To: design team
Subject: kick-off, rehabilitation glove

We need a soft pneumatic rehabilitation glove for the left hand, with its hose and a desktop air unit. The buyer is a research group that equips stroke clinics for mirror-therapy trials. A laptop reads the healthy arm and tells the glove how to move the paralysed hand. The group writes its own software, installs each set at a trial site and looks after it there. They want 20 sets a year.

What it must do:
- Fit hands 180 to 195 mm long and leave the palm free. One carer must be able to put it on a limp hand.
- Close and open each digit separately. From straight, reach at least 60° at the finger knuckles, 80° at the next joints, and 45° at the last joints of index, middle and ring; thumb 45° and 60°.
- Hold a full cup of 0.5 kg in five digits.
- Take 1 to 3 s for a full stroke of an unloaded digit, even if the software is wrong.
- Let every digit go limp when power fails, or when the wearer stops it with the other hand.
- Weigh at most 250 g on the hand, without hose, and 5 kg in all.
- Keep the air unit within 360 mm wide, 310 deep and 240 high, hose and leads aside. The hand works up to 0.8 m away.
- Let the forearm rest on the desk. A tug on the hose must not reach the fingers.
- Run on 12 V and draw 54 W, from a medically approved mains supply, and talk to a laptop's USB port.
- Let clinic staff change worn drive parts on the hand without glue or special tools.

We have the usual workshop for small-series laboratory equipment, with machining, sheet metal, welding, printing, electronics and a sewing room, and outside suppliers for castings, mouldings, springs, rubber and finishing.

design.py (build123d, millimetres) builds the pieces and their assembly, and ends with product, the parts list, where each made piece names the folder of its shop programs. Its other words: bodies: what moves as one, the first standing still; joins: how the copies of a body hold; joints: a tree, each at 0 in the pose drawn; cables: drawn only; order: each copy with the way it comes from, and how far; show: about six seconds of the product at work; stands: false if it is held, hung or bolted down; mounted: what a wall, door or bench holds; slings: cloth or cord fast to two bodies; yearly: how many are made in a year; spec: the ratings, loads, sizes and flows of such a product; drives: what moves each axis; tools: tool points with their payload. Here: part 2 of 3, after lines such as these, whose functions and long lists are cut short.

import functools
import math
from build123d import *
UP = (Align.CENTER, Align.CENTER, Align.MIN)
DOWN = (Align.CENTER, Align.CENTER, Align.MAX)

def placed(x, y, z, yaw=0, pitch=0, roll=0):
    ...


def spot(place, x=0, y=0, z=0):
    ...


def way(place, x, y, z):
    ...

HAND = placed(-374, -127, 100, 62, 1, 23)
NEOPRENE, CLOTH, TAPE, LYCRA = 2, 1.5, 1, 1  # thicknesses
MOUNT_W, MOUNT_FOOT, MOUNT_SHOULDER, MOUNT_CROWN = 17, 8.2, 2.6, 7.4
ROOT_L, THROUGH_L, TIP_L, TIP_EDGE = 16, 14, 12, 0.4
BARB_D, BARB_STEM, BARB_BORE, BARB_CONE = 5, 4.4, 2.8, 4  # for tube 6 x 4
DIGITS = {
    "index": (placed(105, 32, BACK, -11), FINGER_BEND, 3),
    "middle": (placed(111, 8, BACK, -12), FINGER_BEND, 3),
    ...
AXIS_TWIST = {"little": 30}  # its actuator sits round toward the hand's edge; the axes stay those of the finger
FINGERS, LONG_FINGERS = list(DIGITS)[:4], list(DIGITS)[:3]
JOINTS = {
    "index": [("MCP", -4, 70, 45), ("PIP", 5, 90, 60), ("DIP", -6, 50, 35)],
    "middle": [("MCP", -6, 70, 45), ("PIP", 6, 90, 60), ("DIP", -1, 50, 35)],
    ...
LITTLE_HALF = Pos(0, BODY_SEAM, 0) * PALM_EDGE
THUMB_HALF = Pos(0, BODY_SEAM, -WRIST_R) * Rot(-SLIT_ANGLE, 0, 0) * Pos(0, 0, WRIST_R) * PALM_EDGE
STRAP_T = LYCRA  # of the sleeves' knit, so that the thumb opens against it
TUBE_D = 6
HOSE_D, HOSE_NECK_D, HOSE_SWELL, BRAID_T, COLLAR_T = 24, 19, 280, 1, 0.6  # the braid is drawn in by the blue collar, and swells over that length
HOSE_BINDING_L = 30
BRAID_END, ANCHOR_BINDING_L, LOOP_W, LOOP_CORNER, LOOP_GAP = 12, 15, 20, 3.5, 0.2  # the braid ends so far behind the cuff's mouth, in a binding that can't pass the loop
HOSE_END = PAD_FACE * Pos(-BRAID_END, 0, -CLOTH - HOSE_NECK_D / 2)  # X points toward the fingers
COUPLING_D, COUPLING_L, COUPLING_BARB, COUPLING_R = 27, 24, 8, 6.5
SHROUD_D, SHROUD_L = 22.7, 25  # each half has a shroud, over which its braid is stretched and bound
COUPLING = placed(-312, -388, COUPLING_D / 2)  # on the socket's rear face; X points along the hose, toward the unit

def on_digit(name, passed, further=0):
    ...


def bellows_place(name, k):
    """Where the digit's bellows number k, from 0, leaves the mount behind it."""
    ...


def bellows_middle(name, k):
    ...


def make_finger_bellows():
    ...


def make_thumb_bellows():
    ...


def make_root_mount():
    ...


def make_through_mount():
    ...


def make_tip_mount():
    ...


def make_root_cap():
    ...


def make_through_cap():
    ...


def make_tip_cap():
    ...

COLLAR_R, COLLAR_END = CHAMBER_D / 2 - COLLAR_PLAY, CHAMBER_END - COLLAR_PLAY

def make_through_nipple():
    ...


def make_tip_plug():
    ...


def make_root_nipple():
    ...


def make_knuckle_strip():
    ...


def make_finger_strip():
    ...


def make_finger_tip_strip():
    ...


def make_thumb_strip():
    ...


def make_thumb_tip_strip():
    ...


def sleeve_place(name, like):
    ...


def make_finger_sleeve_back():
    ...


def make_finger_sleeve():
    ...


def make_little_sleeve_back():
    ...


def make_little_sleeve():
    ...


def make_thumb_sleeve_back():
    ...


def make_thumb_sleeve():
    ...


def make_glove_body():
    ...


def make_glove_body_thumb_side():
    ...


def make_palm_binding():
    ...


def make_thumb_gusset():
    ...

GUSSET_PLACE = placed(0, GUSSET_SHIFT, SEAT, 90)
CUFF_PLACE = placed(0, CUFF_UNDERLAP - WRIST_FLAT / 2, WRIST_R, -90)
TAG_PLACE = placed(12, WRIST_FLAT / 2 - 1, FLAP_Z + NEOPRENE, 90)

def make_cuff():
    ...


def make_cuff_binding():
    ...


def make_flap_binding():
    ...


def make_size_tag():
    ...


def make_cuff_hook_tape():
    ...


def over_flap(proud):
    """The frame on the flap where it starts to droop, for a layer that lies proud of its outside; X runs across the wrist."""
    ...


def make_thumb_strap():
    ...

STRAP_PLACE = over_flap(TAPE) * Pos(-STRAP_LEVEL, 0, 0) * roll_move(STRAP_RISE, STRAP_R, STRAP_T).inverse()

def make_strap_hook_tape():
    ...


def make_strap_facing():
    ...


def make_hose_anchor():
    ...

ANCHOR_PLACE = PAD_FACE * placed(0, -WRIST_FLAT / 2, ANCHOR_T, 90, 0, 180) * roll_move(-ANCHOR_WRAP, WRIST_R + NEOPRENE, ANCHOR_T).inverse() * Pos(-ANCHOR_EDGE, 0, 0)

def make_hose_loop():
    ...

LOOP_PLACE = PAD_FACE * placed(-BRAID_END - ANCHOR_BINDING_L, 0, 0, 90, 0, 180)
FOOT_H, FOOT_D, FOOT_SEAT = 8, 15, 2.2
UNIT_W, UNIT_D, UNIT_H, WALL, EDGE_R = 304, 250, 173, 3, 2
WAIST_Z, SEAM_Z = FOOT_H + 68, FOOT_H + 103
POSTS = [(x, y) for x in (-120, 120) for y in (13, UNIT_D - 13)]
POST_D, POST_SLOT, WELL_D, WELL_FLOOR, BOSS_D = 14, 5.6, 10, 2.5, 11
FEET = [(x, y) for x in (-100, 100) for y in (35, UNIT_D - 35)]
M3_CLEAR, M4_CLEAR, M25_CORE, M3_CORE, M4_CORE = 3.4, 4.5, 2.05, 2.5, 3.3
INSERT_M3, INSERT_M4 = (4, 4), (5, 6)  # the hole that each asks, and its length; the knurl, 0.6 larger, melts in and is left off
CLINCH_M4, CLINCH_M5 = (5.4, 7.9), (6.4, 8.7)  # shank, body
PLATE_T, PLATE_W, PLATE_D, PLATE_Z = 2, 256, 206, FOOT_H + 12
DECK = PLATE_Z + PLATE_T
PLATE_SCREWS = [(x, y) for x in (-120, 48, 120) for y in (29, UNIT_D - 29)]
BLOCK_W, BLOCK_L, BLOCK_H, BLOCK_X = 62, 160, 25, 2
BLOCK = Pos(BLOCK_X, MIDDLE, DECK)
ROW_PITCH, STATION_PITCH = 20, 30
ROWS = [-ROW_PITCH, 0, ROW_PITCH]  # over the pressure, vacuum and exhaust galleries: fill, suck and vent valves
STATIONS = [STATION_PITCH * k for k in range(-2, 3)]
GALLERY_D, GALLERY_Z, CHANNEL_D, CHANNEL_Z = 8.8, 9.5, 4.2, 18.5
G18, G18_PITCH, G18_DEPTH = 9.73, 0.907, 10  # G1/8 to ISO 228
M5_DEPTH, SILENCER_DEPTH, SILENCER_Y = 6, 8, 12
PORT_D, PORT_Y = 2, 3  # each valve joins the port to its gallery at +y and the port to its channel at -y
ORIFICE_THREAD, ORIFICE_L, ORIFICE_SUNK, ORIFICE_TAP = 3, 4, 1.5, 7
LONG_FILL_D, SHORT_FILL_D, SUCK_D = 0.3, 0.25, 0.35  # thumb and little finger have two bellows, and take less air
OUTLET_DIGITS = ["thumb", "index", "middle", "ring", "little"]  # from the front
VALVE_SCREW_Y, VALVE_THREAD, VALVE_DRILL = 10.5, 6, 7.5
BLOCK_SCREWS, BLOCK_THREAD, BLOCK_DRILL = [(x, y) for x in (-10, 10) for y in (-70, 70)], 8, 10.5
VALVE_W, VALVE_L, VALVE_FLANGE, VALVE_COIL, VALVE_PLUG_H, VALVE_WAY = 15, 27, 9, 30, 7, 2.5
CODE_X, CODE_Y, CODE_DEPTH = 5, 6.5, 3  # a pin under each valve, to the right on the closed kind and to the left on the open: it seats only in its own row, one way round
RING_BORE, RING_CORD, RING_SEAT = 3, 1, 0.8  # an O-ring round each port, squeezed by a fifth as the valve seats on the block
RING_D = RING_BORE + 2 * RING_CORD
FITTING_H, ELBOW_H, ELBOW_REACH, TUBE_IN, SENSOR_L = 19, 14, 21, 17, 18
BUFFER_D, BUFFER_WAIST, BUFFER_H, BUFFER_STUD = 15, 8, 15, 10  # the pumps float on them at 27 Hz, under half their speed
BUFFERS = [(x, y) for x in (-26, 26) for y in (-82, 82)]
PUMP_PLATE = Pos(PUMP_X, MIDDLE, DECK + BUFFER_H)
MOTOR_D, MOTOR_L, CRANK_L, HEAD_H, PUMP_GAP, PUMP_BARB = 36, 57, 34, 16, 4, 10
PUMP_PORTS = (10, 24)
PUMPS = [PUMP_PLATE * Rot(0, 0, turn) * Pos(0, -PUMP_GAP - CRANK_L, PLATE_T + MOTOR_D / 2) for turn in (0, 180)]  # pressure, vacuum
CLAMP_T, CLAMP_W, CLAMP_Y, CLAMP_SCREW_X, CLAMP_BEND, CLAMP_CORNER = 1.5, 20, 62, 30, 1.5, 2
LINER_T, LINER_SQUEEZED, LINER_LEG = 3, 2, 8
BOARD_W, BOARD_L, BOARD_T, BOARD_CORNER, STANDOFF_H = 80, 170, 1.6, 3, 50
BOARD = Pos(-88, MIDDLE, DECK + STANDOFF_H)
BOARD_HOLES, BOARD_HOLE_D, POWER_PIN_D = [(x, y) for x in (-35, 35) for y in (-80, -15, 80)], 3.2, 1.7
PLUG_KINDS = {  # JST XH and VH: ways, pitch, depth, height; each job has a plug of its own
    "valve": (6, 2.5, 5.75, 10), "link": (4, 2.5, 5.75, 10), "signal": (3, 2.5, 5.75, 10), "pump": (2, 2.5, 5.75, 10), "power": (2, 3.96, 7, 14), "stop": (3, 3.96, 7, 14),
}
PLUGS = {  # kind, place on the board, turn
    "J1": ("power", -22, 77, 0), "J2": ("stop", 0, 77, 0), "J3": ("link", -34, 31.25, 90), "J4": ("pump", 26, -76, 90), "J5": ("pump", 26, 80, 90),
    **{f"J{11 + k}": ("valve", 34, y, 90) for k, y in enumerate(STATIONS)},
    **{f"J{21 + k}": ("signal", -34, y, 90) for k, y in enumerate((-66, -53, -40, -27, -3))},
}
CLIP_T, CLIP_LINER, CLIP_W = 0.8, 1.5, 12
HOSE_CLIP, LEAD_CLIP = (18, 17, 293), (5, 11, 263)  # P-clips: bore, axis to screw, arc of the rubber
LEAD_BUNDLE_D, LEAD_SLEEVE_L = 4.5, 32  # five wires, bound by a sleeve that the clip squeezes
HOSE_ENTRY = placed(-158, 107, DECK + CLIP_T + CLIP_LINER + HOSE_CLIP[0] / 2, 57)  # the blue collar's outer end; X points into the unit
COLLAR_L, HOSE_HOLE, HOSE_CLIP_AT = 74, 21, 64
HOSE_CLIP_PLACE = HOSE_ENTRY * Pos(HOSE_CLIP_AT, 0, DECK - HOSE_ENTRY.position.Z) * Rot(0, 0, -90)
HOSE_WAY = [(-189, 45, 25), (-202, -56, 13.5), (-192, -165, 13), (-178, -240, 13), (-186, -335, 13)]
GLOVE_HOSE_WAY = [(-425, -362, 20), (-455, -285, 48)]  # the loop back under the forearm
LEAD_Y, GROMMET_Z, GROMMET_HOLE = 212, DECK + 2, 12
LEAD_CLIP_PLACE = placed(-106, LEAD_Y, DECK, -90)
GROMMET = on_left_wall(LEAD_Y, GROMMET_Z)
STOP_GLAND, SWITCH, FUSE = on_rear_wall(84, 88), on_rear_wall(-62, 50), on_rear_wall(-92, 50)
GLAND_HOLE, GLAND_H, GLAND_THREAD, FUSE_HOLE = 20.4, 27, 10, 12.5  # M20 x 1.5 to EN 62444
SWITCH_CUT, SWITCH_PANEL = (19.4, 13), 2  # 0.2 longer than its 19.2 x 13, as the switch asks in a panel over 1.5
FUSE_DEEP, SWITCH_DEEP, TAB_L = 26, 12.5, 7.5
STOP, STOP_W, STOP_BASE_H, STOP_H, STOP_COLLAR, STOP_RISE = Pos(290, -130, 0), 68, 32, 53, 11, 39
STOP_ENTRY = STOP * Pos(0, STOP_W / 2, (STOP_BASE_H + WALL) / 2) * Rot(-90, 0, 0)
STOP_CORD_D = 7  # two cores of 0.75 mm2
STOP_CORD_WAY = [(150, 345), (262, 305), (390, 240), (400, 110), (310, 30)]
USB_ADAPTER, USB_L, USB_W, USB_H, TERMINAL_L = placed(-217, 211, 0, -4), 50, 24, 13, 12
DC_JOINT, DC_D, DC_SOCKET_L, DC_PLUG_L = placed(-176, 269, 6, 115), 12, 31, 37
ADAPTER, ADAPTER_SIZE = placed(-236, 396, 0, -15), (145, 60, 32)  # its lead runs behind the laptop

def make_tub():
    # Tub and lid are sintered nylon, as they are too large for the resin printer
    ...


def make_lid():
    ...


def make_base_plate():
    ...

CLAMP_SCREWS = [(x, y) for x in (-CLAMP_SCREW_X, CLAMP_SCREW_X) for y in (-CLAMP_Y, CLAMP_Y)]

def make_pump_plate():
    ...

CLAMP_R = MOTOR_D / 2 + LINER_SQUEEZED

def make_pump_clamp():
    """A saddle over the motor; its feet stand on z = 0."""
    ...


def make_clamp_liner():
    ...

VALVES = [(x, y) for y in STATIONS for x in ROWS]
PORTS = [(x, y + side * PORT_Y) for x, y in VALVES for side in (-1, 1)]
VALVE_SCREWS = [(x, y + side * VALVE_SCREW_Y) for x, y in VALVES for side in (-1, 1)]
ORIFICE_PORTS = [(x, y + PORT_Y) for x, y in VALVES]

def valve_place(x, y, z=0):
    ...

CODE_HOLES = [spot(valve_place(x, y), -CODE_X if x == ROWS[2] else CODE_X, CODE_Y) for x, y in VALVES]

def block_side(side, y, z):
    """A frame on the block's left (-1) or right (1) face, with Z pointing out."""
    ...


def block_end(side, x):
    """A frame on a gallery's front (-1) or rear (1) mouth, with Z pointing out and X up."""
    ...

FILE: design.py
def make_valve_block():
    with BuildPart() as block:
        Box(BLOCK_W, BLOCK_L, BLOCK_H, align=UP)
        with Locations(*[(x, 0, GALLERY_Z) for x in ROWS]):
            Cylinder(GALLERY_D / 2, BLOCK_L, rotation=(90, 0, 0), mode=Mode.SUBTRACT)
        with Locations(*[block_end(side, x) for side in (-1, 1) for x in ROWS]):
            Cylinder(G18 / 2, G18_DEPTH, align=DOWN, mode=Mode.SUBTRACT)
        with Locations(*[(0, y - PORT_Y, CHANNEL_Z) for y in STATIONS]):
            Cylinder(CHANNEL_D / 2, BLOCK_W, rotation=(0, 90, 0), mode=Mode.SUBTRACT)
        with Locations(*[block_side(side, y - PORT_Y, CHANNEL_Z) for side in (-1, 1) for y in STATIONS]):
            Cylinder(2.5, M5_DEPTH, align=DOWN, mode=Mode.SUBTRACT)
        with Locations(block_side(1, SILENCER_Y, GALLERY_Z)):
            Cylinder(GALLERY_D / 2 - 0.01, BLOCK_W / 2 - ROW_PITCH, align=DOWN, mode=Mode.SUBTRACT)
            Cylinder(G18 / 2, SILENCER_DEPTH, align=DOWN, mode=Mode.SUBTRACT)
        for offset, z in ((PORT_Y, GALLERY_Z), (-PORT_Y, CHANNEL_Z)):
            with Locations(*[(x, y + offset, z) for x, y in VALVES]):
                Cylinder(PORT_D / 2, BLOCK_H, align=UP, mode=Mode.SUBTRACT)
        with Locations(*[(x, y, BLOCK_H) for x, y in PORTS]):
            Cylinder(RING_D / 2, RING_SEAT, align=DOWN, mode=Mode.SUBTRACT)
        with Locations(*[(x, y, BLOCK_H) for x, y in ORIFICE_PORTS]):
            Cylinder(ORIFICE_THREAD / 2, ORIFICE_TAP, align=DOWN, mode=Mode.SUBTRACT)
            Cylinder(M3_CORE / 2, BLOCK_H - GALLERY_Z, align=DOWN, mode=Mode.SUBTRACT)
        with Locations(*CODE_HOLES):
            Cylinder(PORT_D / 2, CODE_DEPTH, align=DOWN, mode=Mode.SUBTRACT)
        with Locations(*[(x, y, BLOCK_H) for x, y in VALVE_SCREWS]):
            Cylinder(1.25, VALVE_THREAD, align=DOWN, mode=Mode.SUBTRACT)
            Cylinder(M25_CORE / 2, VALVE_DRILL, align=DOWN, mode=Mode.SUBTRACT)
        with Locations(*BLOCK_SCREWS):
            Cylinder(2, BLOCK_THREAD, align=UP, mode=Mode.SUBTRACT)
            Cylinder(M4_CORE / 2, BLOCK_DRILL, align=UP, mode=Mode.SUBTRACT)
    return block.part


def make_controller_board():
    with BuildPart() as board:
        with BuildSketch():
            RectangleRounded(BOARD_W, BOARD_L, BOARD_CORNER)
            with Locations(*BOARD_HOLES):
                Circle(BOARD_HOLE_D / 2, mode=Mode.SUBTRACT)
            for kind, x, y, _ in (PLUGS["J1"], PLUGS["J2"]):
                with Locations((x, y)):
                    with GridLocations((PLUG_KINDS[kind][0] - 1) * PLUG_KINDS[kind][1], 0, 2, 1):
                        Circle(POWER_PIN_D / 2, mode=Mode.SUBTRACT)
        extrude(amount=BOARD_T)
    return board.part


# ---------------------------------------------------------------- hose
def hose_stations(glove):
    """Middle, heading and outside diameter of a braid, from its narrow end to the coupling: the glove's from the anchor, or the unit's from inside its wall."""
    if glove:
        narrow, held, between, wide, count = HOSE_END, ANCHOR_BINDING_L + LOOP_W, GLOVE_HOSE_WAY[::-1], COUPLING, 16
    else:
        narrow, held, between, wide, count = HOSE_ENTRY * Pos(COLLAR_L, 0, 0), COLLAR_L, HOSE_WAY, COUPLING * placed(COUPLING_L, 0, 0, 180), 26
    out, ahead = way(narrow, -1, 0, 0), way(wide, 1, 0, 0)
    curve = Edge.make_spline([spot(narrow, -held), *map(Vector, between), spot(wide, -HOSE_BINDING_L)], tangents=[out, ahead], scale=False)
    swell = lambda k: math.sin(math.pi / 2 * min(1, k / count * max(1, curve.length / HOSE_SWELL))) ** 2
    free = [(curve @ (k / count), curve % (k / count), HOSE_NECK_D + (HOSE_D - HOSE_NECK_D) * swell(k)) for k in range(count + 1)]
    return [(narrow.position, out, HOSE_NECK_D), *free, (wide.position, ahead, HOSE_D)]


def braid_form(glove, less):
    rings = [Wire.make_circle(d / 2 - less, Plane(point, x_dir=Vector(0, 0, 1).cross(heading), z_dir=heading)) for point, heading, d in hose_stations(glove)]
    return [Solid.make_loft(run) for run in (rings[:2], rings[1:-1], rings[-2:])]


def braid(glove):
    with BuildPart() as part:
        for outside, inside in zip(braid_form(glove, 0), braid_form(glove, BRAID_T)):
            add(outside - inside)
    return part.part


def make_hose_braid():
    return braid(False)


def make_glove_hose_braid():
    return braid(True)


def hose_sleeve(d, length):
    with BuildPart() as part:
        with BuildSketch(Plane.YZ):
            Circle(d / 2 + COLLAR_T)
            Circle(d / 2, mode=Mode.SUBTRACT)
        extrude(amount=length)
    return part.part


def make_hose_collar():
    return hose_sleeve(HOSE_NECK_D, COLLAR_L)


def make_lead_sleeve():
    return hose_sleeve(LEAD_BUNDLE_D, LEAD_SLEEVE_L)


def make_hose_binding():
    return hose_sleeve(HOSE_D, HOSE_BINDING_L)


def make_anchor_binding():
    return hose_sleeve(HOSE_NECK_D, ANCHOR_BINDING_L)


# ---------------------------------------------------------------- bought parts: their outsides, to their makers' mounting sizes
def turned(*profile):
    """A round part from its half section, as (radius, z)."""
    with BuildPart() as part:
        with BuildSketch(Plane.XZ):
            Polygon(*profile, align=None)
        revolve(axis=Axis.Z)
    return part.part


def pan_screw(d, length):
    head, high = {3: (5.6, 2.4), 4: (8, 3.1), 5: (9.5, 3.7)}[d]  # ISO 7045
    with BuildPart() as screw:
        add(turned((0, -length), (0.38 * d, -length), (d / 2, 0.12 * d - length), (d / 2, 0), (head / 2, 0), (head / 2, 0.45 * high), (0.3 * head, high), (0, high)))
        with Locations((0, 0, high)):
            for turn in (0, 90):
                Box(0.5 * head, 0.2 * d, 0.6 * high, rotation=(0, 0, turn), align=DOWN, mode=Mode.SUBTRACT)
    return screw.part


def make_valve_screw():
    with BuildPart() as screw:  # ISO 4762 M2.5 x 14
        add(turned((0, -14), (0.95, -14), (1.25, -13.7), (1.25, 0), (2.25, 0), (2.25, 2.25), (2.05, 2.5), (0, 2.5)))
        with BuildSketch(Plane.XY.offset(2.5)):
            RegularPolygon(1, 6, major_radius=False)
        extrude(amount=-1.3, mode=Mode.SUBTRACT)
    return screw.part


def orifice(bore):
    with BuildPart() as screw:  # a headless screw with a fine hole through it
        Cylinder(ORIFICE_THREAD / 2, ORIFICE_L, align=DOWN)
        chamfer(screw.edges().filter_by(GeomType.CIRCLE), 0.3)
        with BuildSketch():
            RegularPolygon(0.75, 6, major_radius=False)
        extrude(amount=-2.5, mode=Mode.SUBTRACT)
        Cylinder(bore / 2, ORIFICE_L, align=DOWN, mode=Mode.SUBTRACT)
    return screw.part


def make_port_ring():
    with BuildPart() as ring:
        Torus((RING_BORE + RING_CORD) / 2, RING_CORD / 2)
    return ring.part


def make_lock_nut():
    with BuildPart() as nut:  # ISO 10511 M4
        with BuildSketch():
            RegularPolygon(3.5, 6, major_radius=False)
        extrude(amount=3.2)
        add(turned((0, 3.2), (3.3, 3.2), (2.8, 5), (0, 5)))
        Cylinder(2, 10, mode=Mode.SUBTRACT)
    return nut.part


def insert(d, size):
    return turned((d / 2, -size[1]), (size[0] / 2, -size[1]), (size[0] / 2, 0), (d / 2, 0))


def clinch_nut(d, size):
    return turned((d / 2, -0.9), (size[0] / 2, -0.9), (size[0] / 2, 0), (size[1] / 2, 0), (size[1] / 2, 2), (d / 2, 2))


def make_foot():
    return turned((3.4, -FOOT_H), (6.25, -FOOT_H), (FOOT_D / 2, 0), (1.65, 0), (1.65, -FOOT_SEAT), (3.4, -FOOT_SEAT))


def make_buffer():
    r = BUFFER_D / 2
    half = [(0, -BUFFER_STUD), (1.5, -BUFFER_STUD), (2, 0.5 - BUFFER_STUD), (2, 0), (r, 0), (r, 1.5), (BUFFER_WAIST / 2, 4.5)]
    return turned(*half, *[(radius, BUFFER_H - z) for radius, z in half[::-1]])


def make_standoff():
    with BuildPart() as standoff:
        with BuildSketch():
            RegularPolygon(5.5 / 2, 6, major_radius=False)
        extrude(amount=STANDOFF_H)
        with Locations((0, 0, 0), (0, 0, STANDOFF_H)):
            Cylinder(1.5, 16, mode=Mode.SUBTRACT)
    return standoff.part


def port_part(thread, reach, flats, hex_h, d, high, bore, bore_end):
    """A part that screws into a port: thread below z = 0, hexagon and round body above, bored from below."""
    with BuildPart() as part:
        Cylinder(d / 2, high, align=UP)
        chamfer(part.faces().sort_by(Axis.Z)[-1].edges(), 0.6)
        with BuildSketch():
            RegularPolygon(flats / 2, 6, major_radius=False)
        extrude(amount=hex_h)
        Cylinder(thread / 2, reach, align=DOWN)
        chamfer(part.faces().sort_by(Axis.Z)[0].edges(), 0.5)
        with Locations((0, 0, bore_end)):
            Cylinder(bore / 2, bore_end + reach, align=DOWN, mode=Mode.SUBTRACT)
    return part.part


def make_outlet_fitting():
    with BuildPart() as fitting:
        add(port_part(5, 4, 12, 4, 11.8, FITTING_H - 2.5, 2.5, FITTING_H))
        with Locations((0, 0, FITTING_H)):
            Cylinder(5, 1.4, align=DOWN)  # release collar
            Cylinder(4, 3, align=DOWN)
            Cylinder(TUBE_D / 2 + 0.1, 17, align=DOWN, mode=Mode.SUBTRACT)
    return fitting.part


def make_gallery_elbow():
    with BuildPart() as elbow:
        add(port_part(G18, 6, 13, 5, 12.8, ELBOW_H + 6.4, 4.2, ELBOW_H + 2))
        with Locations(Pos(ELBOW_REACH, 0, ELBOW_H) * Rot(0, 90, 0)):
            Cylinder(5, 1.4, align=DOWN)  # release collar
            Cylinder(4, 3, align=DOWN)
        with Locations(Pos(ELBOW_REACH - 2.5, 0, ELBOW_H) * Rot(0, 90, 0)):
            Cylinder(5.7, ELBOW_REACH - 5.5, align=DOWN)
        with Locations(Pos(ELBOW_REACH, 0, ELBOW_H) * Rot(0, 90, 0)):
            Cylinder(TUBE_D / 2 + 0.1, 17, align=DOWN, mode=Mode.SUBTRACT)
            Cylinder(1.9, ELBOW_REACH, align=DOWN, mode=Mode.SUBTRACT)
    return elbow.part


def make_pressure_sensor():
    return port_part(5, 4, 10, 5, 9, SENSOR_L, 1.5, 2)


def make_relief_valve():
    with BuildPart() as valve:
        add(port_part(G18, 6, 14, 7, 12, 28, 4, 5))
        with Locations((0, 0, 12)):
            Cylinder(1.5, 14, rotation=(0, 90, 0), mode=Mode.SUBTRACT)  # blow-off ports above the seat
    return valve.part


def make_silencer():
    return port_part(G18, 6, 13, 4, 12, 22, 6, 19)


def make_gallery_plug():
    with BuildPart() as plug:
        add(turned((0, -8), (G18 / 2 - 0.5, -8), (G18 / 2, -7.5), (G18 / 2, 0), (7, 0), (7, 3), (0, 3)))
        with BuildSketch(Plane.XY.offset(3)):
            RegularPolygon(2.5, 6, major_radius=False)
        extrude(amount=-5, mode=Mode.SUBTRACT)
    return plug.part


def valve(code_x):
    with BuildPart() as part:
        with BuildSketch():
            RectangleRounded(VALVE_W, VALVE_L, 2)
            with GridLocations(0, 2 * VALVE_SCREW_Y, 1, 2):
                Circle(1.4, mode=Mode.SUBTRACT)
        extrude(amount=VALVE_FLANGE)
        with BuildSketch(Plane.XY.offset(VALVE_FLANGE)):
            RectangleRounded(VALVE_W - 0.4, VALVE_W - 1, 2)
        extrude(amount=VALVE_COIL)
        with GridLocations(0, 2 * PORT_Y, 1, 2):
            Cylinder(PORT_D / 2, VALVE_FLANGE - 3, align=UP, mode=Mode.SUBTRACT)
        with Locations((code_x, CODE_Y)):
            Cylinder(PORT_D / 2 - 0.2, CODE_DEPTH - 1, align=DOWN)
        with Locations((0, 0, VALVE_FLANGE + VALVE_COIL)):  # the coil's socket, with its keyway
            Box(6.5, 9, 4, align=UP)
            Box(4.2, 6.2, 4, align=UP, mode=Mode.SUBTRACT)
            with Locations((2.5, 0)):
                Box(2, 2.2, 4, align=UP, mode=Mode.SUBTRACT)
    return part.part


def make_valve_plug():
    with BuildPart() as plug:
        Box(4, 6, VALVE_PLUG_H, align=UP)
        with Locations((2.5, 0)):
            Box(1, 2, VALVE_PLUG_H - 1, align=UP)  # key
        with Locations((0, 0, VALVE_PLUG_H)):
            with GridLocations(0, VALVE_WAY, 1, 2):
                Box(0.7 * VALVE_WAY, 0.7 * VALVE_WAY, 2, align=DOWN, mode=Mode.SUBTRACT)
    return plug.part


def make_pump():
    """The motor lies along -Y from the crank case; the head with its two barbs stands on top."""
    with BuildPart() as pump:
        with BuildSketch():
            with Locations((0, CRANK_L / 2)):
                RectangleRounded(MOTOR_D, CRANK_L, 3)
        extrude(amount=MOTOR_D / 2, both=True)
        with BuildSketch(Plane.XY.offset(MOTOR_D / 2)):
            with Locations((0, CRANK_L / 2)):
                RectangleRounded(MOTOR_D + 3, CRANK_L + 3, 6)
        extrude(amount=HEAD_H)
        Cylinder(MOTOR_D / 2 - 3, 2, rotation=(90, 0, 0), align=UP)
        with Locations((0, -MOTOR_L, 0)):
            Cylinder(MOTOR_D / 2, MOTOR_L - 2, rotation=(90, 0, 0), align=DOWN)
            Cylinder(5, 3, rotation=(90, 0, 0), align=UP)
            with GridLocations(22, 0, 2, 1):
                Box(0.5, 5, 2.8, align=(Align.CENTER, Align.MAX, Align.CENTER))  # tabs for its two leads
        with Locations(*[(0, y, MOTOR_D / 2 + HEAD_H) for y in PUMP_PORTS]):
            Cylinder(BARB_D / 2, PUMP_BARB, align=UP)
            Cylinder(1.5, 2 * PUMP_BARB, mode=Mode.SUBTRACT)
    return pump.part


def plug_body(kind):
    ways, pitch, depth, high = PLUG_KINDS[kind]
    with BuildPart() as plug:
        Box(ways * pitch + 2.4 * (pitch < 3), depth, high - 3, align=UP)
        Box(ways * pitch - 0.4, depth - 1.6, high, align=UP)
        with Locations((0, depth / 2 - 0.8, high - 3)):
            Box(pitch, 1.4, 2, align=UP)  # key
        with Locations((0, 0, high)):
            with GridLocations(pitch, 0, ways, 1):
                Box(0.7 * pitch, 0.7 * pitch, 2, align=DOWN, mode=Mode.SUBTRACT)
    return plug.part


def plug_place(name):
    _, x, y, turn = PLUGS[name]
    return BOARD * placed(x, y, BOARD_T, turn)


def clip_band(clip):
    bore, screw, _ = clip
    r, b = bore / 2 + CLIP_LINER + CLIP_T / 2, 1.5 + CLIP_T / 2
    centre, upper, end = r + CLIP_T / 2, 1.5 * CLIP_T + 0.02, screw + 6
    fall = math.asin((centre - upper - b) / (r + b))
    knee, degrees = (r + b) * math.cos(fall), math.degrees(fall)
    with BuildPart() as band:
        with BuildLine(Plane.XZ) as path:
            Line((end, CLIP_T / 2), (0, CLIP_T / 2))
            CenterArc((0, centre), r, -90, -270 - degrees)
            CenterArc((knee, upper + b), b, 180 - degrees, 90 + degrees)
            Line((knee, upper), (end, upper))
        with BuildSketch(Plane((end, 0, CLIP_T / 2), x_dir=(0, 1, 0), z_dir=(-1, 0, 0))):
            Rectangle(CLIP_W, CLIP_T)
        sweep(path=path.line)
        with Locations((screw, 0)):
            Cylinder(5.3 / 2, 10, mode=Mode.SUBTRACT)
    return band.part


def clip_liner(clip):
    bore, _, arc = clip
    with BuildPart() as liner:
        with BuildSketch(Plane.YZ):
            with Locations((0, CLIP_T + CLIP_LINER / 2)):
                Rectangle(CLIP_W + 2.4, CLIP_LINER)
        revolve(axis=Axis((0, 0, CLIP_T + CLIP_LINER + bore / 2), (0, 1, 0)), revolution_arc=arc)
    return liner.part


def make_grommet():
    r = GROMMET_HOLE / 2
    return turned((4, -WALL - 2), (r - 0.5, -WALL - 2), (r + 0.8, -WALL), (r, -WALL), (r, 0), (8, 0), (8, 2), (4, 2))


def panel_nut(thread, d, high):
    with BuildPart() as nut:
        with BuildSketch(Plane.XY.offset(-WALL)):
            RegularPolygon(d / 2, 6)
            Circle(thread / 2, mode=Mode.SUBTRACT)
        extrude(amount=-high)
    return nut.part


def make_gland():
    with BuildPart() as gland:  # body and dome nut, drawn down on the cord
        add(turned((0, -GLAND_THREAD), (9.3, -GLAND_THREAD), (10, 0.7 - GLAND_THREAD), (10, 0), (10.6, 0), (10.6, 8), (12, 8), (12, GLAND_H - 7), (10.5, GLAND_H - 2), (7, GLAND_H), (0, GLAND_H)))
        with BuildSketch(Plane.XY, Plane.XY.offset(8)):
            RegularPolygon(12.5, 6, major_radius=False)
        extrude(amount=6.5)
        Cylinder(STOP_CORD_D / 2 + 0.1, 2 * GLAND_H, mode=Mode.SUBTRACT)
    return gland.part


def make_stop_base():
    with BuildPart() as base:
        with BuildSketch():
            RectangleRounded(STOP_W, STOP_W, 5)
        extrude(amount=STOP_BASE_H)
        with BuildSketch(Plane.XY.offset(WALL / 2)):
            RectangleRounded(STOP_W - 2 * WALL, STOP_W - 2 * WALL, 2)
        extrude(amount=STOP_BASE_H, mode=Mode.SUBTRACT)
        with Locations(STOP.inverse() * STOP_ENTRY):
            Cylinder(GLAND_HOLE / 2, 3 * WALL, mode=Mode.SUBTRACT)
        with Locations((0, -8, WALL / 2)):
            Box(30, 20, 24, align=UP)  # contact block
    return base.part


def make_stop_lid():
    with BuildPart() as lid:
        with BuildSketch(Plane.XY.offset(STOP_BASE_H)):
            RectangleRounded(STOP_W, STOP_W, 5)
        extrude(amount=STOP_H - STOP_BASE_H)
        fillet(lid.edges().group_by(Axis.Z)[-1], 2)
        with BuildSketch(Plane.XY.offset(STOP_BASE_H)):
            RectangleRounded(STOP_W - 2 * WALL, STOP_W - 2 * WALL, 2)
        extrude(amount=STOP_H - STOP_BASE_H - WALL, mode=Mode.SUBTRACT)
        with Locations((0, 0, STOP_H)):
            Cylinder(14.75, STOP_COLLAR, align=UP)
            with GridLocations(STOP_W - 13, STOP_W - 13, 2, 2):
                Cylinder(3, 3, mode=Mode.SUBTRACT)  # sunk lid screws
        with Locations((0, 0, STOP_H + STOP_COLLAR)):
            Cylinder(9.15, 6, align=DOWN, mode=Mode.SUBTRACT)
    return lid.part


def make_stop_head():
    with BuildPart() as head:
        with Locations((0, 0, STOP_H + STOP_RISE)):
            Cylinder(20, 19, align=DOWN)
            fillet(head.edges().group_by(Axis.Z)[-1], 9)
            Cylinder(9, STOP_RISE - STOP_COLLAR + 6, align=DOWN)
    return head.part


def coupling_barbs(z, way):
    """The five barbs of one half of the coupling, from that face."""
    barb = turned((0, 0), (BARB_STEM / 2, 0), (BARB_STEM / 2, way * BARB_CONE), (BARB_D / 2, way * BARB_CONE), (BARB_STEM / 2 - 0.2, way * COUPLING_BARB), (0, way * COUPLING_BARB))
    return [Pos(0, 0, z) * place * barb for place in PolarLocations(COUPLING_R, len(DIGITS)).local_locations]


def coupling_shroud(z, way):
    r, end = SHROUD_D / 2, z + way * SHROUD_L
    return [(r, z), (r, end - way), (r - 0.5, end), (r - 1, end), (r - 1, z), (0, z)]


def make_coupling_socket():
    r = COUPLING_D / 2
    with BuildPart() as socket:
        add(turned(*coupling_shroud(0, -1)[::-1], (r, 0), (r, 14), (11, 14), (10.1, 13), (10.1, 4), (0, 4)))
        with Locations((10, 0, 4)):
            Box(2, 2, 8, align=UP)  # key
        with Locations((-r - 0.5, 0, 4)):
            Box(4, 12, 8, align=UP)  # thumb latch
        with Locations((-r - 0.5, 0, 0)):
            with GridLocations(0, 16.5, 1, 2):
                Box(8, 2.5, 14, align=UP)  # its guards stand 2 higher
        add(coupling_barbs(0, -1))
        with PolarLocations(COUPLING_R, len(DIGITS)):
            Cylinder(BARB_BORE / 2, 2 * COUPLING_L, mode=Mode.SUBTRACT)
    return socket.part


def make_coupling_plug():
    r = COUPLING_D / 2
    with BuildPart() as plug:
        add(turned((0, 4), (9.5, 4), (10, 4.5), (10, 14.5), (r, 14.5), (r, COUPLING_L), *coupling_shroud(COUPLING_L, 1)))
        with Locations((10, 0, 4)):
            Box(2.4, 2.4, 9, align=UP, mode=Mode.SUBTRACT)  # keyway
        add(coupling_barbs(COUPLING_L, 1))
        with PolarLocations(COUPLING_R, len(DIGITS)):
            Cylinder(BARB_BORE / 2, 2 * (COUPLING_L + SHROUD_L), mode=Mode.SUBTRACT)
    return plug.part


def make_fuse_holder():
    with BuildPart() as holder:
        add(turned((0, -FUSE_DEEP), (5, -FUSE_DEEP), (5, -10), (6, -10), (6, 0), (7.5, 0), (7.5, 3), (5.5, 3), (5.5, 9), (0, 9)))
        with Locations((0, 0, 9)):
            Box(8, 1.2, 3, mode=Mode.SUBTRACT)
        with Locations((0, 0, -FUSE_DEEP)):
            with GridLocations(7, 0, 2, 1):
                Box(0.5, 2.8, TAB_L, align=DOWN)
    return holder.part


def make_switch_housing():
    with BuildPart() as housing:
        Box(21, 15, 2, align=UP)
        Box(18.9, 12.7, SWITCH_DEEP, align=DOWN)
        with BuildSketch(Plane.XZ):  # snap wedges
            Polygon((9.4, -SWITCH_PANEL), (9.4, -8), (10.15, -SWITCH_PANEL - 0.4), align=None)
            mirror(about=Plane.YZ)
        extrude(amount=2.8, both=True)
        Box(16.9, 11.3, 6, mode=Mode.SUBTRACT)
        with Locations((0, 0, -SWITCH_DEEP), (7, 0, -SWITCH_DEEP)):
            Box(0.8, 4.8, TAB_L, align=DOWN)
    return housing.part


def make_switch_rocker():
    with BuildPart() as rocker:
        with BuildSketch(Plane.XZ):
            Polygon((-8.3, -3), (8.3, -3), (8.3, 2.3), (0, 2.3), (-8.3, 5), align=None)
        extrude(amount=5.5, both=True)
    return rocker.part


def make_usb_adapter():
    with BuildPart() as adapter:
        Box(USB_L, USB_W, USB_H, align=(Align.MIN, Align.CENTER, Align.MIN))
        fillet(adapter.edges(), 2)
    return adapter.part


def make_usb_lamp():
    with BuildPart() as lamp:
        with Locations((6, -6, USB_H)):
            Cylinder(1.5, 0.6, align=UP)
    return lamp.part


def make_usb_plug():
    with BuildPart() as plug:  # USB type A
        with BuildSketch(Plane.YZ):
            with Locations((0, USB_H / 2)):
                Rectangle(12, 4.5)
                Rectangle(11.4, 2, align=(Align.CENTER, Align.MIN), mode=Mode.SUBTRACT)
        extrude(amount=-12)
    return plug.part


def make_usb_terminal():
    with BuildPart() as terminal:  # three screw terminals, pitch 5.08
        with Locations((USB_L, 0, 1)):
            Box(TERMINAL_L, 17, USB_H - 1, align=(Align.MIN, Align.CENTER, Align.MIN))
        with GridLocations(0, 5.08, 1, 3):
            with Locations((USB_L + TERMINAL_L, 0, USB_H / 2)):
                Box(6, 3, 3, mode=Mode.SUBTRACT)
            with Locations((USB_L + TERMINAL_L / 2, 0, USB_H)):
                Cylinder(1.8, 3, mode=Mode.SUBTRACT)
    return terminal.part


def make_dc_socket():
    return turned((0, -DC_SOCKET_L), (3, -DC_SOCKET_L), (4, 10 - DC_SOCKET_L), (DC_D / 2, 14 - DC_SOCKET_L), (DC_D / 2, 0), (2.8, 0), (2.8, -10), (0, -10))


def make_dc_plug():  # barrel 5.5 x 2.5
    return turned((0, -1), (1.25, -1), (1.25, -9.5), (2.75, -9.5), (2.75, 0), (5, 0), (DC_D / 2, 3), (5, 20), (3.5, 24), (2.6, DC_PLUG_L), (0, DC_PLUG_L))


def make_mains_adapter():
    length, _, high = ADAPTER_SIZE
    with BuildPart() as adapter:
        Box(*ADAPTER_SIZE, align=UP)
        fillet(adapter.edges(), 4)
        with BuildSketch(Plane.YZ.offset(length / 2)):  # IEC 60320 C8 inlet
            with Locations((0, high / 2)):
                SlotOverall(20, 9)
        extrude(amount=-15, mode=Mode.SUBTRACT)
        with Locations((-length / 2, 0, high / 2)):
            Cone(5, 3, 12, rotation=(0, -90, 0), align=UP)
    return adapter.part


# ---------------------------------------------------------------- places of the copies
FLIP = Rot(180, 0, 0)
SEGMENTS = [(n, k) for n in DIGITS for k in range(DIGITS[n][2])]
TIPS = [(n, DIGITS[n][2] - 1) for n in DIGITS]
INNER = [s for s in SEGMENTS if s not in TIPS]
ROOT_PLACES = [bellows_place(n, 0) * Pos(-ROOT_L, 0, 0) for n in DIGITS]
THROUGH_PLACES, TIP_PLACES = ([on_digit(n, k + 1) for n, k in segments] for segments in (INNER, TIPS))
STRIP_SEGMENTS = {
    "Knuckle strip": [(n, 0) for n in LONG_FINGERS], "Finger strip": [(n, 1) for n in LONG_FINGERS], "Little strip": [("little", 0)], "Thumb strip": [("thumb", 0)],
    "Finger tip strip": TIPS[:4], "Thumb tip strip": TIPS[4:],
}


def strip_places(name):
    return [bellows_place(*s) * Pos(0, 0, MOUNT_FOOT) for s in STRIP_SEGMENTS[name]]


SHUT_VALVES, VENT_VALVES = [v for v in VALVES if v[0] != ROWS[2]], [v for v in VALVES if v[0] == ROWS[2]]
VALVE_TOP = BLOCK * Pos(0, 0, BLOCK_H + VALVE_FLANGE + VALVE_COIL)
FILL_ORIFICES, SUCK_ORIFICES, VENT_ORIFICES = ({name: BLOCK * Pos(x, y + PORT_Y, BLOCK_H - ORIFICE_SUNK) for name, y in zip(OUTLET_DIGITS, STATIONS)} for x in ROWS)
OUTLETS = [BLOCK * block_side(-1, y - PORT_Y, CHANNEL_Z) for y in STATIONS]
SENSORS = [BLOCK * block_side(1, y - PORT_Y, CHANNEL_Z) for y in STATIONS]
ELBOWS = [BLOCK * block_end(side, ROWS[row]) for side, row in ((-1, 2), (-1, 0), (1, 2), (1, 1))]  # intake, pressure, blow-off, vacuum
RELIEF, END_PLUG, SILENCER = BLOCK * block_end(1, ROWS[0]), BLOCK * block_end(-1, ROWS[1]), BLOCK * block_side(1, SILENCER_Y, GALLERY_Z)
CLAMPS = [PUMP_PLATE * Pos(0, y, PLATE_T) for y in (-CLAMP_Y, CLAMP_Y)]
CLIPS = [(HOSE_CLIP_PLACE, HOSE_CLIP), (LEAD_CLIP_PLACE, LEAD_CLIP)]
PLUG_NAMES = {kind: [name for name in PLUGS if PLUGS[name][0] == kind] for kind in PLUG_KINDS}
LEAD_AXIS = spot(LEAD_CLIP_PLACE, z=CLIP_T + CLIP_LINER + LEAD_CLIP[0] / 2)
ALONG_X = Rot(0, 90, 0)

if __name__ == "__main__":
    finger_bellows, thumb_bellows = make_finger_bellows(), make_thumb_bellows()
    root_mount, through_mount, tip_mount = make_root_mount(), make_through_mount(), make_tip_mount()
    root_cap, through_cap, tip_cap = make_root_cap(), make_through_cap(), make_tip_cap()
    root_nipple, through_nipple, tip_plug = make_root_nipple(), make_through_nipple(), make_tip_plug()
    long_orifice, short_orifice, suck_orifice, hose_binding = orifice(LONG_FILL_D), orifice(SHORT_FILL_D), orifice(SUCK_D), make_hose_binding()
    knuckle_strip, finger_strip, finger_tip_strip = make_knuckle_strip(), make_finger_strip(), make_finger_tip_strip()
    finger_sleeve, finger_sleeve_back = make_finger_sleeve(), make_finger_sleeve_back()
    shut_valve, vent_valve, valve_plug, gland, gland_nut = valve(CODE_X), valve(-CODE_X), make_valve_plug(), make_gland(), panel_nut(20, 28, 5)
    ring, valve_screw, pump, clamp, liner = make_port_ring(), make_valve_screw(), make_pump(), make_pump_clamp(), make_clamp_liner()

    fitting, elbow, sensor, foot, buffer, standoff = make_outlet_fitting(), make_gallery_elbow(), make_pressure_sensor(), make_foot(), make_buffer(), make_standoff()
    m3x6, m4x6, m4x8, m5x6, lock_nut = pan_screw(3, 6), pan_screw(4, 6), pan_screw(4, 8), pan_screw(5, 6), make_lock_nut()
    insert_m3, insert_m4, clinch_m4, clinch_m5 = insert(3, INSERT_M3), insert(4, INSERT_M4), clinch_nut(4, CLINCH_M4), clinch_nut(5, CLINCH_M5)
    plug = {kind: plug_body(kind) for kind in PLUG_KINDS}
    assembly = Compound(children=[
        HAND * LITTLE_HALF * make_glove_body(),  # Glove body-1
        HAND * THUMB_HALF * make_glove_body_thumb_side(),  # Glove body thumb side-1
        HAND * LITTLE_HALF * make_palm_binding(),  # Palm binding-1
        HAND * CUFF_PLACE * make_cuff(),  # Cuff-1
        HAND * CUFF_PLACE * Pos(0, 0, NEOPRENE) * make_cuff_binding(),  # Cuff binding-1
        HAND * over_flap(0) * make_flap_binding(),  # Flap binding-1
        HAND * over_flap(-NEOPRENE - TAPE) * make_cuff_hook_tape(),  # Cuff hook tape-1
        HAND * TAG_PLACE * make_size_tag(),  # Size tag-1
        HAND * STRAP_PLACE * make_thumb_strap(),  # Thumb strap-1
        HAND * over_flap(0) * make_strap_hook_tape(),  # Strap hook tape-1
        HAND * over_flap(TAPE + STRAP_T) * make_strap_facing(),  # Strap facing-1
        ANCHOR_PLACE * make_hose_anchor(),  # Hose anchor-1
        LOOP_PLACE * make_hose_loop(),  # Hose loop-1
        COUPLING * ALONG_X * make_coupling_socket(),  # Coupling socket-1
        COUPLING * ALONG_X * make_coupling_plug(),  # Coupling plug-1
        bellows_place("thumb", 0) * GUSSET_PLACE * make_thumb_gusset(),  # Thumb gusset-1
        *[bellows_middle(*s) * finger_bellows for s in SEGMENTS if s[0] in FINGERS],  # Finger bellows
        *[bellows_middle(*s) * thumb_bellows for s in SEGMENTS if s[0] == "thumb"],  # Thumb bellows
        *[place * root_mount for place in ROOT_PLACES],  # Root mount
        *[place * through_mount for place in THROUGH_PLACES],  # Through mount
        *[place * tip_mount for place in TIP_PLACES],  # Tip mount
        *[place * root_cap for place in ROOT_PLACES],  # Root cap
        *[place * through_cap for place in THROUGH_PLACES],  # Through cap
        *[place * tip_cap for place in TIP_PLACES],  # Tip cap
        *[place * root_nipple for place in ROOT_PLACES],  # Root nipple
        *[place * through_nipple for place in THROUGH_PLACES],  # Through nipple
        *[place * tip_plug for place in TIP_PLACES],  # Tip plug
        *[place * knuckle_strip for place in strip_places("Knuckle strip")],  # Knuckle strip
        *[place * finger_strip for place in strip_places("Finger strip")],  # Finger strip
        *[place * knuckle_strip for place in strip_places("Little strip")],  # Little strip
        *[place * make_thumb_strip() for place in strip_places("Thumb strip")],  # Thumb strip
        *[place * finger_tip_strip for place in strip_places("Finger tip strip")],  # Finger tip strip
        *[place * make_thumb_tip_strip() for place in strip_places("Thumb tip strip")],  # Thumb tip strip
        *[sleeve_place(n, "finger") * finger_sleeve for n in LONG_FINGERS],  # Finger sleeve
        sleeve_place("little", "little") * make_little_sleeve(),  # Little sleeve-1
        sleeve_place("thumb", "thumb") * make_thumb_sleeve(),  # Thumb sleeve-1
        *[sleeve_place(n, "finger") * finger_sleeve_back for n in LONG_FINGERS],  # Finger sleeve back
        sleeve_place("little", "little") * make_little_sleeve_back(),  # Little sleeve back-1
        sleeve_place("thumb", "thumb") * make_thumb_sleeve_back(),  # Thumb sleeve back-1
        Location() * make_hose_braid(),  # Hose braid-1
        HOSE_ENTRY * make_hose_collar(),  # Hose collar-1
        *[COUPLING * Pos(x, 0, 0) * hose_binding for x in (COUPLING_L, -HOSE_BINDING_L)],  # Hose binding
        Location() * make_glove_hose_braid(),  # Glove hose braid-1
        HOSE_END * Pos(-ANCHOR_BINDING_L, 0, 0) * make_anchor_binding(),  # Anchor binding-1
        Location() * make_tub(),  # Tub-1
        Location() * make_lid(),  # Lid-1
        *[Pos(x, y, FOOT_H) * foot for x, y in FEET],  # Foot
        *[Pos(x, y, FOOT_H) * FLIP * insert_m3 for x, y in FEET],  # Foot insert
        *[Pos(x, y, FOOT_H - FOOT_SEAT) * FLIP * m3x6 for x, y in FEET],  # Foot screw
        *[Pos(x, y, SEAM_Z) * FLIP * insert_m4 for x, y in POSTS],  # Lid insert
        *[Pos(x, y, SEAM_Z - WELL_FLOOR) * FLIP * m4x8 for x, y in POSTS],  # Lid screw
        Pos(0, 0, PLATE_Z) * make_base_plate(),  # Base plate-1
        *[Pos(x, y, PLATE_Z) * insert_m4 for x, y in PLATE_SCREWS],  # Plate insert
        *[Pos(x, y, DECK) * m4x8 for x, y in PLATE_SCREWS],  # Plate screw
        BLOCK * make_valve_block(),  # Valve block-1
        *[BLOCK * Pos(x, y, -PLATE_T) * FLIP * m4x8 for x, y in BLOCK_SCREWS],  # Block screw
        *[BLOCK * Pos(x, y, BLOCK_H - RING_SEAT / 2) * ring for x, y in PORTS],  # Port O-ring
        *[FILL_ORIFICES[n] * long_orifice for n in LONG_FINGERS],  # Long fill orifice
        *[FILL_ORIFICES[n] * short_orifice for n in DIGITS if n not in LONG_FINGERS],  # Short fill orifice
        *[SUCK_ORIFICES[n] * suck_orifice for n in DIGITS],  # Suck orifice
        *[VENT_ORIFICES[n] * long_orifice for n in LONG_FINGERS],  # Long vent orifice
        *[VENT_ORIFICES[n] * short_orifice for n in DIGITS if n not in LONG_FINGERS],  # Short vent orifice
        *[BLOCK * valve_place(x, y) * shut_valve for x, y in SHUT_VALVES],  # Finger valve
        *[BLOCK * valve_place(x, y) * vent_valve for x, y in VENT_VALVES],  # Vent valve
        *[BLOCK * valve_place(x, y, VALVE_FLANGE + VALVE_COIL) * valve_plug for x, y in SHUT_VALVES],  # Finger valve plug
        *[BLOCK * valve_place(x, y, VALVE_FLANGE + VALVE_COIL) * valve_plug for x, y in VENT_VALVES],  # Vent valve plug
        *[BLOCK * Pos(x, y, BLOCK_H + VALVE_FLANGE) * valve_screw for x, y in VALVE_SCREWS],  # Valve screw
        *[place * fitting for place in OUTLETS],  # Outlet fitting
        *[place * sensor for place in SENSORS],  # Pressure sensor
        *[place * elbow for place in ELBOWS],  # Gallery elbow
        RELIEF * make_relief_valve(),  # Relief valve-1
        END_PLUG * make_gallery_plug(),  # Gallery plug-1
        SILENCER * make_silencer(),  # Silencer-1
        PUMP_PLATE * make_pump_plate(),  # Pump plate-1
        *[PUMP_PLATE * Pos(x, y, -BUFFER_H) * buffer for x, y in BUFFERS],  # Buffer
        *[PUMP_PLATE * Pos(x, y, -BUFFER_H - PLATE_T) * FLIP * lock_nut for x, y in BUFFERS],  # Buffer foot nut
        *[PUMP_PLATE * Pos(x, y, PLATE_T) * lock_nut for x, y in BUFFERS],  # Buffer top nut
        PUMPS[0] * pump,  # Pressure pump-1
        PUMPS[1] * pump,  # Vacuum pump-1
        *[place * Pos(LINER_T - CLAMP_R, 0, MOTOR_D / 2 - LINER_LEG) * Rot(0, -90, 0) * liner for place in CLAMPS],  # Clamp liner
        *[place * clamp for place in CLAMPS],  # Pump clamp
        *[PUMP_PLATE * Pos(x, y, 0) * FLIP * clinch_m4 for x, y in CLAMP_SCREWS],  # Clamp nut
        *[PUMP_PLATE * Pos(x, y, PLATE_T + CLAMP_T) * m4x6 for x, y in CLAMP_SCREWS],  # Clamp screw, thread lock
        BOARD * make_controller_board(),  # Controller board-1
        *[BOARD * Pos(x, y, -STANDOFF_H) * standoff for x, y in BOARD_HOLES],  # Standoff
        *[BOARD * Pos(x, y, -STANDOFF_H - PLATE_T) * FLIP * m3x6 for x, y in BOARD_HOLES],  # Standoff screw
        *[BOARD * Pos(x, y, BOARD_T) * m3x6 for x, y in BOARD_HOLES],  # Board screw
        *[plug_place(name) * plug["valve"] for name in PLUG_NAMES["valve"]],  # Valve connector
        plug_place("J3") * plug["link"],  # Link connector-1
        *[plug_place(name) * plug["signal"] for name in PLUG_NAMES["signal"]],  # Signal connector
        *[plug_place(name) * plug["pump"] for name in PLUG_NAMES["pump"]],  # Pump connector
        plug_place("J1") * plug["power"],  # Power connector-1
        plug_place("J2") * plug["stop"],  # Stop connector-1
        HOSE_CLIP_PLACE * clip_band(HOSE_CLIP),  # Hose clip-1
        HOSE_CLIP_PLACE * clip_liner(HOSE_CLIP),  # Hose clip lining-1
        LEAD_CLIP_PLACE * clip_band(LEAD_CLIP),  # Lead clip-1
        LEAD_CLIP_PLACE * clip_liner(LEAD_CLIP),  # Lead clip lining-1
        Pos(LEAD_AXIS) * Pos(CLIP_W / 2 + 2 - LEAD_SLEEVE_L, 0, 0) * make_lead_sleeve(),  # Lead sleeve-1
        *[place * Pos(clip[1], 0, -PLATE_T) * FLIP * clinch_m5 for place, clip in CLIPS],  # Clip nut
        *[place * Pos(clip[1], 0, 2 * CLIP_T + 0.02) * m5x6 for place, clip in CLIPS],  # Clip screw
        GROMMET * make_grommet(),  # Grommet-1
        STOP * make_stop_base(),  # Stop button base-1
        STOP * make_stop_lid(),  # Stop button lid-1
        STOP * make_stop_head(),  # Stop button head-1
        *[place * gland for place in (STOP_GLAND, STOP_ENTRY)],  # Cable gland
        *[place * gland_nut for place in (STOP_GLAND, STOP_ENTRY)],  # Cable gland nut
        SWITCH * make_switch_housing(),  # Power switch-1
        SWITCH * make_switch_rocker(),  # Power switch rocker-1
        FUSE * make_fuse_holder(),  # Fuse holder-1
        FUSE * panel_nut(12, 17, 3),  # Fuse holder nut-1
        USB_ADAPTER * make_usb_adapter(),  # USB adapter-1
        USB_ADAPTER * make_usb_lamp(),  # USB adapter lamp-1
        USB_ADAPTER * make_usb_plug(),  # USB adapter plug-1
        USB_ADAPTER * make_usb_terminal(),  # USB adapter terminals-1
        DC_JOINT * ALONG_X * make_dc_socket(),  # DC socket-1
        DC_JOINT * ALONG_X * make_dc_plug(),  # DC plug-1
        ADAPTER * make_mains_adapter(),  # Mains adapter-1
    ])


# ---------------------------------------------------------------- tubes and wires
WIRE_D, POWER_WIRE_D, SENSOR_LEAD_D, DC_LEAD_D = 1.3, 2, 2.6, 3.5  # 0.25 and 0.75 mm2, three-core, two-core
LANE_R = 5.2  # the five tubes lie round the hose's middle, and spread as it swells to the coupling
LANES = {name: 72 * k - 23 for k, name in enumerate(("middle", "thumb", "index", "ring", "little"))}  # degrees from the top


def runs(d, *corners):
    """Points and headings along straight runs between corners, joined by bends of 3.6 diameters."""
    corners, r = [Vector(c) for c in corners], 3.6 * d
    through = [(corners[0], (corners[1] - corners[0]).normalized())]
    for a, b, c in zip(corners, corners[1:], corners[2:]):
        u, v = (b - a).normalized(), (c - b).normalized()
        half = math.radians(u.get_angle(v)) / 2
        through += [(b - u * r * math.tan(half), u), (b + (v - u).normalized() * r * (1 / math.cos(half) - 1), (u + v).normalized()), (b + v * r * math.tan(half), v)]
    return through + [(corners[-1], (corners[-1] - corners[-2]).normalized())]


def cable(d, colour, through):
    return {"d": d, "finish": colour + " rubber", "through": [["ground", point, heading] for point, heading in through]}


def wire(d, colour, *corners):
    return cable(d, colour, runs(d, *corners))


def over(point, z):
    return Vector(point.X, point.Y, z)


def pin(name, k):
    """Where wire number k, from 0, leaves that connector."""
    ways, pitch, _, high = PLUG_KINDS[PLUGS[name][0]]
    return spot(plug_place(name), (k - (ways - 1) / 2) * pitch, 0, high - 1)


def down_to(point, z):
    return over(point, z), point


def hose_lane(name, glove):
    """One tube's way through a braid, heading from the unit to the glove."""
    spread = lambda d: LANE_R + (COUPLING_R - LANE_R) * (d - HOSE_NECK_D) / (HOSE_D - HOSE_NECK_D)
    stations = [(point, -heading, d) for point, heading, d in hose_stations(True)[::-1]] if glove else hose_stations(False)
    return [(point + Vector(0, 0, 1).cross(heading).normalized().rotate(Axis((0, 0, 0), heading), 90 - LANES[name]) * spread(d), heading) for point, heading, d in stations]


def finger_tubes(name, outlet, inside, outside):
    """One from its outlet fitting by the corners in the unit and through the braid to the plug; one from the socket through the glove's braid and by the corners over the hand to its barb."""
    lane, tail, root = hose_lane(name, False), hose_lane(name, True), bellows_place(name, 0)
    (start, back), (plug, on), (socket, _), (end, ahead) = lane[0], lane[-1], tail[0], tail[-1]
    first = runs(TUBE_D, spot(outlet, z=FITTING_H - TUBE_IN), *inside[1:], start - back * inside[0], start)
    last = runs(TUBE_D, end, end + ahead * outside[0], *[spot(HAND, *c) for c in outside[2:]], spot(root, -outside[1]), spot(root, -COLLAR_END - 0.5))
    return cable(TUBE_D, "black", first + lane[1:-1] + [(plug - on * 0.5, on)]), cable(TUBE_D, "black", [(socket + on * 0.5, on)] + tail[1:-1] + last)


# Each digit: the straight run out of the braid, and the corners in the unit; the straight runs at the anchor's and the barb's end, and the corners between.
TUBE_WAYS = {
    "thumb": ([18, spot(OUTLETS[0], z=42), (-71, 172, DECK + 37)], [12, 27, (24, 35, -19)]),
    "index": ([17, spot(OUTLETS[1], z=42), (-71, 170, DECK + 4)], [18, 50]),
    "middle": ([21, spot(OUTLETS[2], z=42), (-71, 176, DECK + 28)], [18, 50]),
    "ring": ([30, spot(OUTLETS[3], z=30)], [26, 45]),
    "little": ([34, spot(OUTLETS[4], z=33)], [14, 45]),
}
LEAD_LANES = {"red": (1, -0.6), "black": (-1, -0.6), "green": (-1.2, 1.05), "white": (0, 1.55), "blue": (1.2, 1.05)}  # in the lead sleeve


def through_wall(colour, beyond):
    """The corners of one wire outside the grommet, inside it, and so far past the lead clip."""
    y, z = LEAD_LANES[colour]
    return spot(GROMMET, z, y, 8), over(spot(GROMMET, z, y, -10), LEAD_AXIS.Z + z), LEAD_AXIS + (beyond, y, z)


def wiring():
    tubes = [tube for name, outlet in zip(OUTLET_DIGITS, OUTLETS) for tube in finger_tubes(name, outlet, *TUBE_WAYS[name])]
    for k, elbow_place in enumerate(ELBOWS):
        barb, high = spot(PUMPS[k // 2], 0, PUMP_PORTS[k % 2], MOTOR_D / 2 + HEAD_H + 1), 130 + 12 * (k % 2)
        tubes.append(wire(TUBE_D, "blue", barb, over(barb, high), *down_to(spot(elbow_place, ELBOW_REACH - TUBE_IN, 0, ELBOW_H), high)))
    wires = []
    for k, (x, y) in enumerate(VALVES):
        for side, colour in enumerate(("red", "black")):
            start, high = spot(VALVE_TOP, x, y + (side - 0.5) * VALVE_WAY, VALVE_PLUG_H - 1), 99 + 3.5 * (k % 3)
            wires.append(wire(WIRE_D, colour, start, over(start, high), *down_to(pin(PLUG_NAMES["valve"][k // 3], 2 * (k % 3) + side), high)))
    for k, place in enumerate(SENSORS):
        corner = spot(place, z=SENSOR_L + 9.5)
        wires.append(wire(SENSOR_LEAD_D, "grey", spot(place, z=SENSOR_L - 0.5), corner, over(corner, 112), *down_to(pin(f"J{21 + k}", 1), 112)))
    for place, name, toward in zip(PUMPS, PLUG_NAMES["pump"], (1, -1)):
        for side, colour in enumerate(("red", "black")):
            x = toward * (22 * side - 11)
            corner = spot(place, x, -MOTOR_L - 11 - 3 * side)
            riser = Vector(48 - 3 * side, corner.Y, corner.Z)
            wires.append(wire(WIRE_D, colour, spot(place, x, -MOTOR_L - 4), corner, riser, over(riser + (0, 18 * toward, 0), 100 + 3 * side), *down_to(pin(name, side), 100 + 3 * side)))
    cord = [spot(STOP_GLAND, z=-GLAND_THREAD - 8), spot(STOP_GLAND, z=GLAND_H + 40), *[(x, y, STOP_CORD_D / 2) for x, y in STOP_CORD_WAY], spot(STOP_ENTRY, z=GLAND_H + 20), spot(STOP_ENTRY, z=-STOP_W / 2 + 2)]
    wires.append(wire(STOP_CORD_D, "black", *cord))
    for side in (0, 1):
        start, corner = (spot(STOP_GLAND, 2.4 * side - 1.2, 0, z) for z in (-GLAND_THREAD - 7, -42 - 3 * side))
        wires.append(wire(POWER_WIRE_D, "red", start, corner, over(corner, 108 + 8 * side), *down_to(pin("J2", 2 - 2 * side), 108 + 8 * side)))
    fuse_in, fuse_out = (spot(FUSE, x, 0, 2 - FUSE_DEEP - TAB_L) for x in (-3.5, 3.5))
    switch_in, switch_out = (spot(SWITCH, x, 0, 1 - SWITCH_DEEP - TAB_L) for x in (0, 7))
    tail = {colour: (spot(DC_JOINT, 1 - DC_SOCKET_L, y), spot(DC_JOINT, -8 - DC_SOCKET_L, y)) for colour, y in (("red", -1.1), ("black", 1.1))}
    black = through_wall("black", 30)
    wires += [
        wire(POWER_WIRE_D, "red", *tail["red"], *through_wall("red", 17.5), fuse_in),
        wire(POWER_WIRE_D, "red", fuse_out, Vector(switch_in.X, fuse_out.Y, fuse_out.Z), switch_in),
        wire(POWER_WIRE_D, "red", switch_out, over(switch_out, 104), *down_to(pin("J1", 0), 104)),
        wire(POWER_WIRE_D, "black", *tail["black"], *black, over(black[2] + (0, 4, 0), 98), *down_to(pin("J1", 1), 98)),
        wire(DC_LEAD_D, "black", spot(DC_JOINT, DC_PLUG_L - 1), spot(DC_JOINT, DC_PLUG_L + 25), (-335, 340, DC_LEAD_D / 2), (-365, 385, DC_LEAD_D / 2), spot(ADAPTER, -ADAPTER_SIZE[0] / 2 - 45, 0, ADAPTER_SIZE[2] / 2), spot(ADAPTER, -ADAPTER_SIZE[0] / 2 - 11, 0, ADAPTER_SIZE[2] / 2)),
    ]
    for k, colour in enumerate(("green", "white", "blue")):
        corners = through_wall(colour, 13)
        terminal = [spot(USB_ADAPTER, USB_L + TERMINAL_L + x, 5.08 * (k - 1), USB_H / 2) for x in (-2, 3)]
        wires.append(wire(WIRE_D, colour, *terminal, *corners, over(corners[2] + (-2 * k, 3, 0), 95 - 2.5 * k), *down_to(pin("J3", k), 95 - 2.5 * k)))
    return tubes + wires


# ---------------------------------------------------------------- product
def copies(name, count):
    return [f"{name}-{k + 1}" for k in range(count)]


BELLOWS = dict(zip(SEGMENTS, copies("Finger bellows", 11) + copies("Thumb bellows", 2)))
MOUNTS, CAPS, NIPPLES = (
    dict(zip([(n, 0) for n in DIGITS] + [(n, k + 1) for n, k in INNER + TIPS], copies(root, 5) + copies(through, 8) + copies(tip, 5)))
    for root, through, tip in (("Root mount", "Through mount", "Tip mount"), ("Root cap", "Through cap", "Tip cap"), ("Root nipple", "Through nipple", "Tip plug"))
)
ORIFICES = copies("Long fill orifice", 3) + copies("Short fill orifice", 2) + copies("Suck orifice", 5) + copies("Long vent orifice", 3) + copies("Short vent orifice", 2)
STRIPS = {s: f"{name}-{k + 1}" for name, segments in STRIP_SEGMENTS.items() for k, s in enumerate(segments)}
SLEEVE_NAMES = dict(zip(DIGITS, copies("Finger sleeve", 3) + ["Little sleeve-1", "Thumb sleeve-1"]))
SLEEVE_BACKS = {n: sleeve.replace("sleeve", "sleeve back") for n, sleeve in SLEEVE_NAMES.items()}
CONNECTORS = [c for kind, names in PLUG_NAMES.items() for c in copies(f"{kind.capitalize()} connector", len(names))]


def link(name, k):
    """The body that carries the digit's mount number k."""
    return f"{name} {'distal' if k == DIGITS[name][2] else 'proximal' if k == 1 else 'middle'}" if k else "ground"


def joint_name(name, k):
    return f"{name} {JOINTS[name][k][0]}"


def rides_ahead(name, k):
    """Whether the bellows counts to the link in front of its joint."""
    return JOINTS[name][k][1] < 0


def link_pieces(name, k):
    ahead = [SLEEVE_NAMES[name]] if (name, k) in TIPS else [BELLOWS[name, k + 1]] * (not rides_ahead(name, k + 1)) + [SLEEVE_BACKS[name]] * ((name, k + 1) in TIPS)
    return [MOUNTS[name, k + 1], CAPS[name, k + 1], NIPPLES[name, k + 1], STRIPS[name, k]] + [BELLOWS[name, k]] * rides_ahead(name, k) + ahead


GIVES_WAY = {"index": "thumb", "ring": "little"}  # a digit that curls alone, and the neighbour that opens first
# The empty glove bends about axes just under its strips. On a hand the pivots move out to LEVER
HINGE_AT = 13  # from the bellows' centre line


def hinge(name, k):
    bend, (_, offset, full, _) = DIGITS[name][1], JOINTS[name][k]
    place = bellows_middle(name, k) * Pos(offset, 0, HINGE_AT) * Rot(AXIS_TWIST.get(name, 0), 0, 0)
    joint = {"name": joint_name(name, k), "type": "hinge", "on": link(name, k), "moves": link(name, k + 1), "at": place.position, "axis": way(place, 0, -1, 0), "range": [-bend, full - bend], "flexes": BELLOWS[name, k]}
    return joint | ({"after": {joint_name(GIVES_WAY[name], 0): -DIGITS[GIVES_WAY[name]][1]}} if name in GIVES_WAY else {})


RELIEF_KPA, VACUUM_KPA = 130, 80
